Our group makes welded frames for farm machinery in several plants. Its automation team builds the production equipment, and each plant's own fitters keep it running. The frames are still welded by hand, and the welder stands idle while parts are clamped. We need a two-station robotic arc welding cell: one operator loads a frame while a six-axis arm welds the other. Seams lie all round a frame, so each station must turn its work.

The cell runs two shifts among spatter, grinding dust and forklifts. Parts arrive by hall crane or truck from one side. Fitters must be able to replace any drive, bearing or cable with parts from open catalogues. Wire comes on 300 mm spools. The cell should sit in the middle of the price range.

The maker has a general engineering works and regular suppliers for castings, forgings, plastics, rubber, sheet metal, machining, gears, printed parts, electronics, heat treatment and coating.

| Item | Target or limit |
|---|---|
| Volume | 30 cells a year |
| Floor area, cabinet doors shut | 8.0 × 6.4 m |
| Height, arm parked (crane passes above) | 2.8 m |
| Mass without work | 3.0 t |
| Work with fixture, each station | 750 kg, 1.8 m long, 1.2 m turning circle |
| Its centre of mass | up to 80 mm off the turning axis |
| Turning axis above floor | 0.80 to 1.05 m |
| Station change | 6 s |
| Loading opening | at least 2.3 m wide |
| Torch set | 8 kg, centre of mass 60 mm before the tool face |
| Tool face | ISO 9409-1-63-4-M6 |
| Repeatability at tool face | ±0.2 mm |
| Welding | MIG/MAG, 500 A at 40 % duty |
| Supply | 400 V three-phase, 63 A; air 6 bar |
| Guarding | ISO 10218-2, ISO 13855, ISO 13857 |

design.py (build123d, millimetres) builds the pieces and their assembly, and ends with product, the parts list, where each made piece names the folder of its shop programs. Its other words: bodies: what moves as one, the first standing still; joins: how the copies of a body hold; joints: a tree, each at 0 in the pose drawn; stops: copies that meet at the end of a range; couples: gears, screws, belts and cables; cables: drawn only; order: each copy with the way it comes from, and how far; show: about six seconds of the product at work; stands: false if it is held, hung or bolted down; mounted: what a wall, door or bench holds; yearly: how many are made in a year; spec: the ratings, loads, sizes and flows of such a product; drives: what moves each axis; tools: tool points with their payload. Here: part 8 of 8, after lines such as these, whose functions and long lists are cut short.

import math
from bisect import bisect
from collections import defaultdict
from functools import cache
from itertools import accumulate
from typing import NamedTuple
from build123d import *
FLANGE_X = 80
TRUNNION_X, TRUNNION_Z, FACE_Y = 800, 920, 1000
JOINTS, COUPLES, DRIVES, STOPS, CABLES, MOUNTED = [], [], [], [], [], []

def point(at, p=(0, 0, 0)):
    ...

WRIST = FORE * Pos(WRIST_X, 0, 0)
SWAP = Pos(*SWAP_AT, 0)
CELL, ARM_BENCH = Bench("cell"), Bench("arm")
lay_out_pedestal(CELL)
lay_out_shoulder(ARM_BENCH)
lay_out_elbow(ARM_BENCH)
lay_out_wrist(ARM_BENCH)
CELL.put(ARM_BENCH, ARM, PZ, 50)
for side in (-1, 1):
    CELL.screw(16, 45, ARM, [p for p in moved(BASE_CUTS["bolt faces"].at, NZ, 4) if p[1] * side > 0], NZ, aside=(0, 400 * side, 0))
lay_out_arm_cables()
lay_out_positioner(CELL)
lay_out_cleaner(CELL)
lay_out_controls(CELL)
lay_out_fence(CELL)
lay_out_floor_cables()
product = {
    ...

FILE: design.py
    "tools": [{"on": "Tool flange-1", "at": point(WRIST, (FLANGE_X + 60, 0, 0)), "payload_kg": 8},
              *({"on": f"Faceplate-{2 * k + 1}", "at": point(SWAP * Rot(0, 0, 180 * k), (TRUNNION_X, 0, TRUNNION_Z)), "payload_kg": 750} for k in (0, 1))],
    # Supply rails, all behind the lockable main switch:
    #   400 V three-phase, 32 A: main breaker, two drive contactors in series, drive supply; a 6 A breaker feeds the 24 V supply.
    #   400 V three-phase, 32 A: second main breaker, two weld contactors in series, source socket, power source.
    #   42 V, 5 A: power source, hose pack, the 12-pole feeder connector in the arm's base, cable 9, feeder (motor 2, encoder 4, gas valve 2 and collision sensor 2 poles).
    #   600 V DC link, 40 A: drive supply to three amplifiers of three axes each; its resistor empties the link when the contactors drop.
    #   24 V, 20 A: power supply to computer, logic controller, motion monitor, safety relays, pendant, touch panel, fan (0.5 A), and by the computer and the arm's data cable to the resolver board (0.2 A).
    #   24 V, 6 A for the brakes: power supply, the fourth poles of both drive contactors, the amplifiers' brake outputs.
    #   Weld current, 500 A at 40 % duty: power source, weld terminal, 95 mm2 cable (500 A at 60 %), feeder, torch cable; back by the idle faceplate, its earth coupling and the swap's weld terminal.
    #     Both faceplates of a station are insulated from the frame, so none of it passes a bearing or an earth wire.
    #   Protective earth: mains socket to both cabinets' plates and doors; from the controller's plate to the source, arm and positioner sockets, and on in their floor cables.
    #     Arm: connector plate, base, pedestal; each motor by its cable, and the lower arm from the turret. Positioner: junction box and its lid, bed, H-frame; each motor by its cable.
    # Drives; each has one hybrid cable for phases, brake and resolver, from the motor and data connectors of arm or positioner to its motor plug:
    #   amplifier 1: J1 and J2 (7 A, 20 A peak, cable 11), J3 (3.5 A, 10 A peak, cable 9)
    #   amplifier 2: J4, J5 and J6 (2 A, 6 A peak, cables 9); from the elbow on, those of J5 and J6 are two leads of 6.5 each
    #   positioner amplifier: swap (7 A, 20 A peak, cable 11), trunnions 1 and 2 (3.5 A, 10 A peak, cables 9); it excites and reads their three resolvers
    # The resolver board in the arm's base excites and reads the arm's six resolvers, and keeps the zeros that the mastering gauge gives.
    # Both stop buttons and the door switch go to the safety relays, which drop the drive and weld contactors and the cleaner's dump valve: drives, brakes, arc, wire feed and air.
    # Light curtain, bay scanner, station switches, collision sensor, motion monitor and the pendant's key and enabling switch go to the logic controller, which has two channels to the safe torque off of each axis.
    #   It refuses the loader's reset while the scanner sees anyone in the bay.
    #   While the beam stands at a station, its screen and skirts guard the loader, and a broken curtain takes the torque off the swap and the outer trunnion; anywhere else it drops the contactors.
    #   The motion monitor reads the arm's resolvers on its own, and drops the contactors before the arm or the torch comes within stopping distance of the fence or the screen.
    #   With the key at "teach" and the enabling switch held, the door may stand open: the drives run under a monitored 250 mm/s, and the weld contactors and the air stay off.
    # The building brings 400 V, 63 A to the mains socket, the shielding gas to the power source, and air to the cleaner's valve.
    "cables": CABLES,
    "order": CELL.steps,
    "show": [{"move": {"J1": -22, "J2": 14, "J3": 22, "J4": 25, "J5": 45, "J6": 90}, "seconds": 1.3},
             {"move": {"J1": 22, "J2": 14, "J3": 22, "J4": -25, "J5": 45, "J6": -90, "trunnion 2": 185, "idle faceplate 2": -185}, "seconds": 2, "steady": True},
             {"move": {"J1": 0, "J2": -15, "J3": 0, "J4": 0, "J5": 0, "J6": 0, "trunnion 2": 0, "idle faceplate 2": 0}, "seconds": 1},
             {"move": {"swap": 180}, "seconds": 2.4},
             {"move": {"J2": 14, "J3": 22, "J5": 45, "trunnion 1": 120, "idle faceplate 1": -120}, "seconds": 1.2}],
    "stands": False,
    "mounted": MOUNTED,  # anchored to the floor; the cabinets and the trolley stand on it
    "spec": {"size": [7180, 5760, 2510], "grams": 2700000, "volts": 400},
}
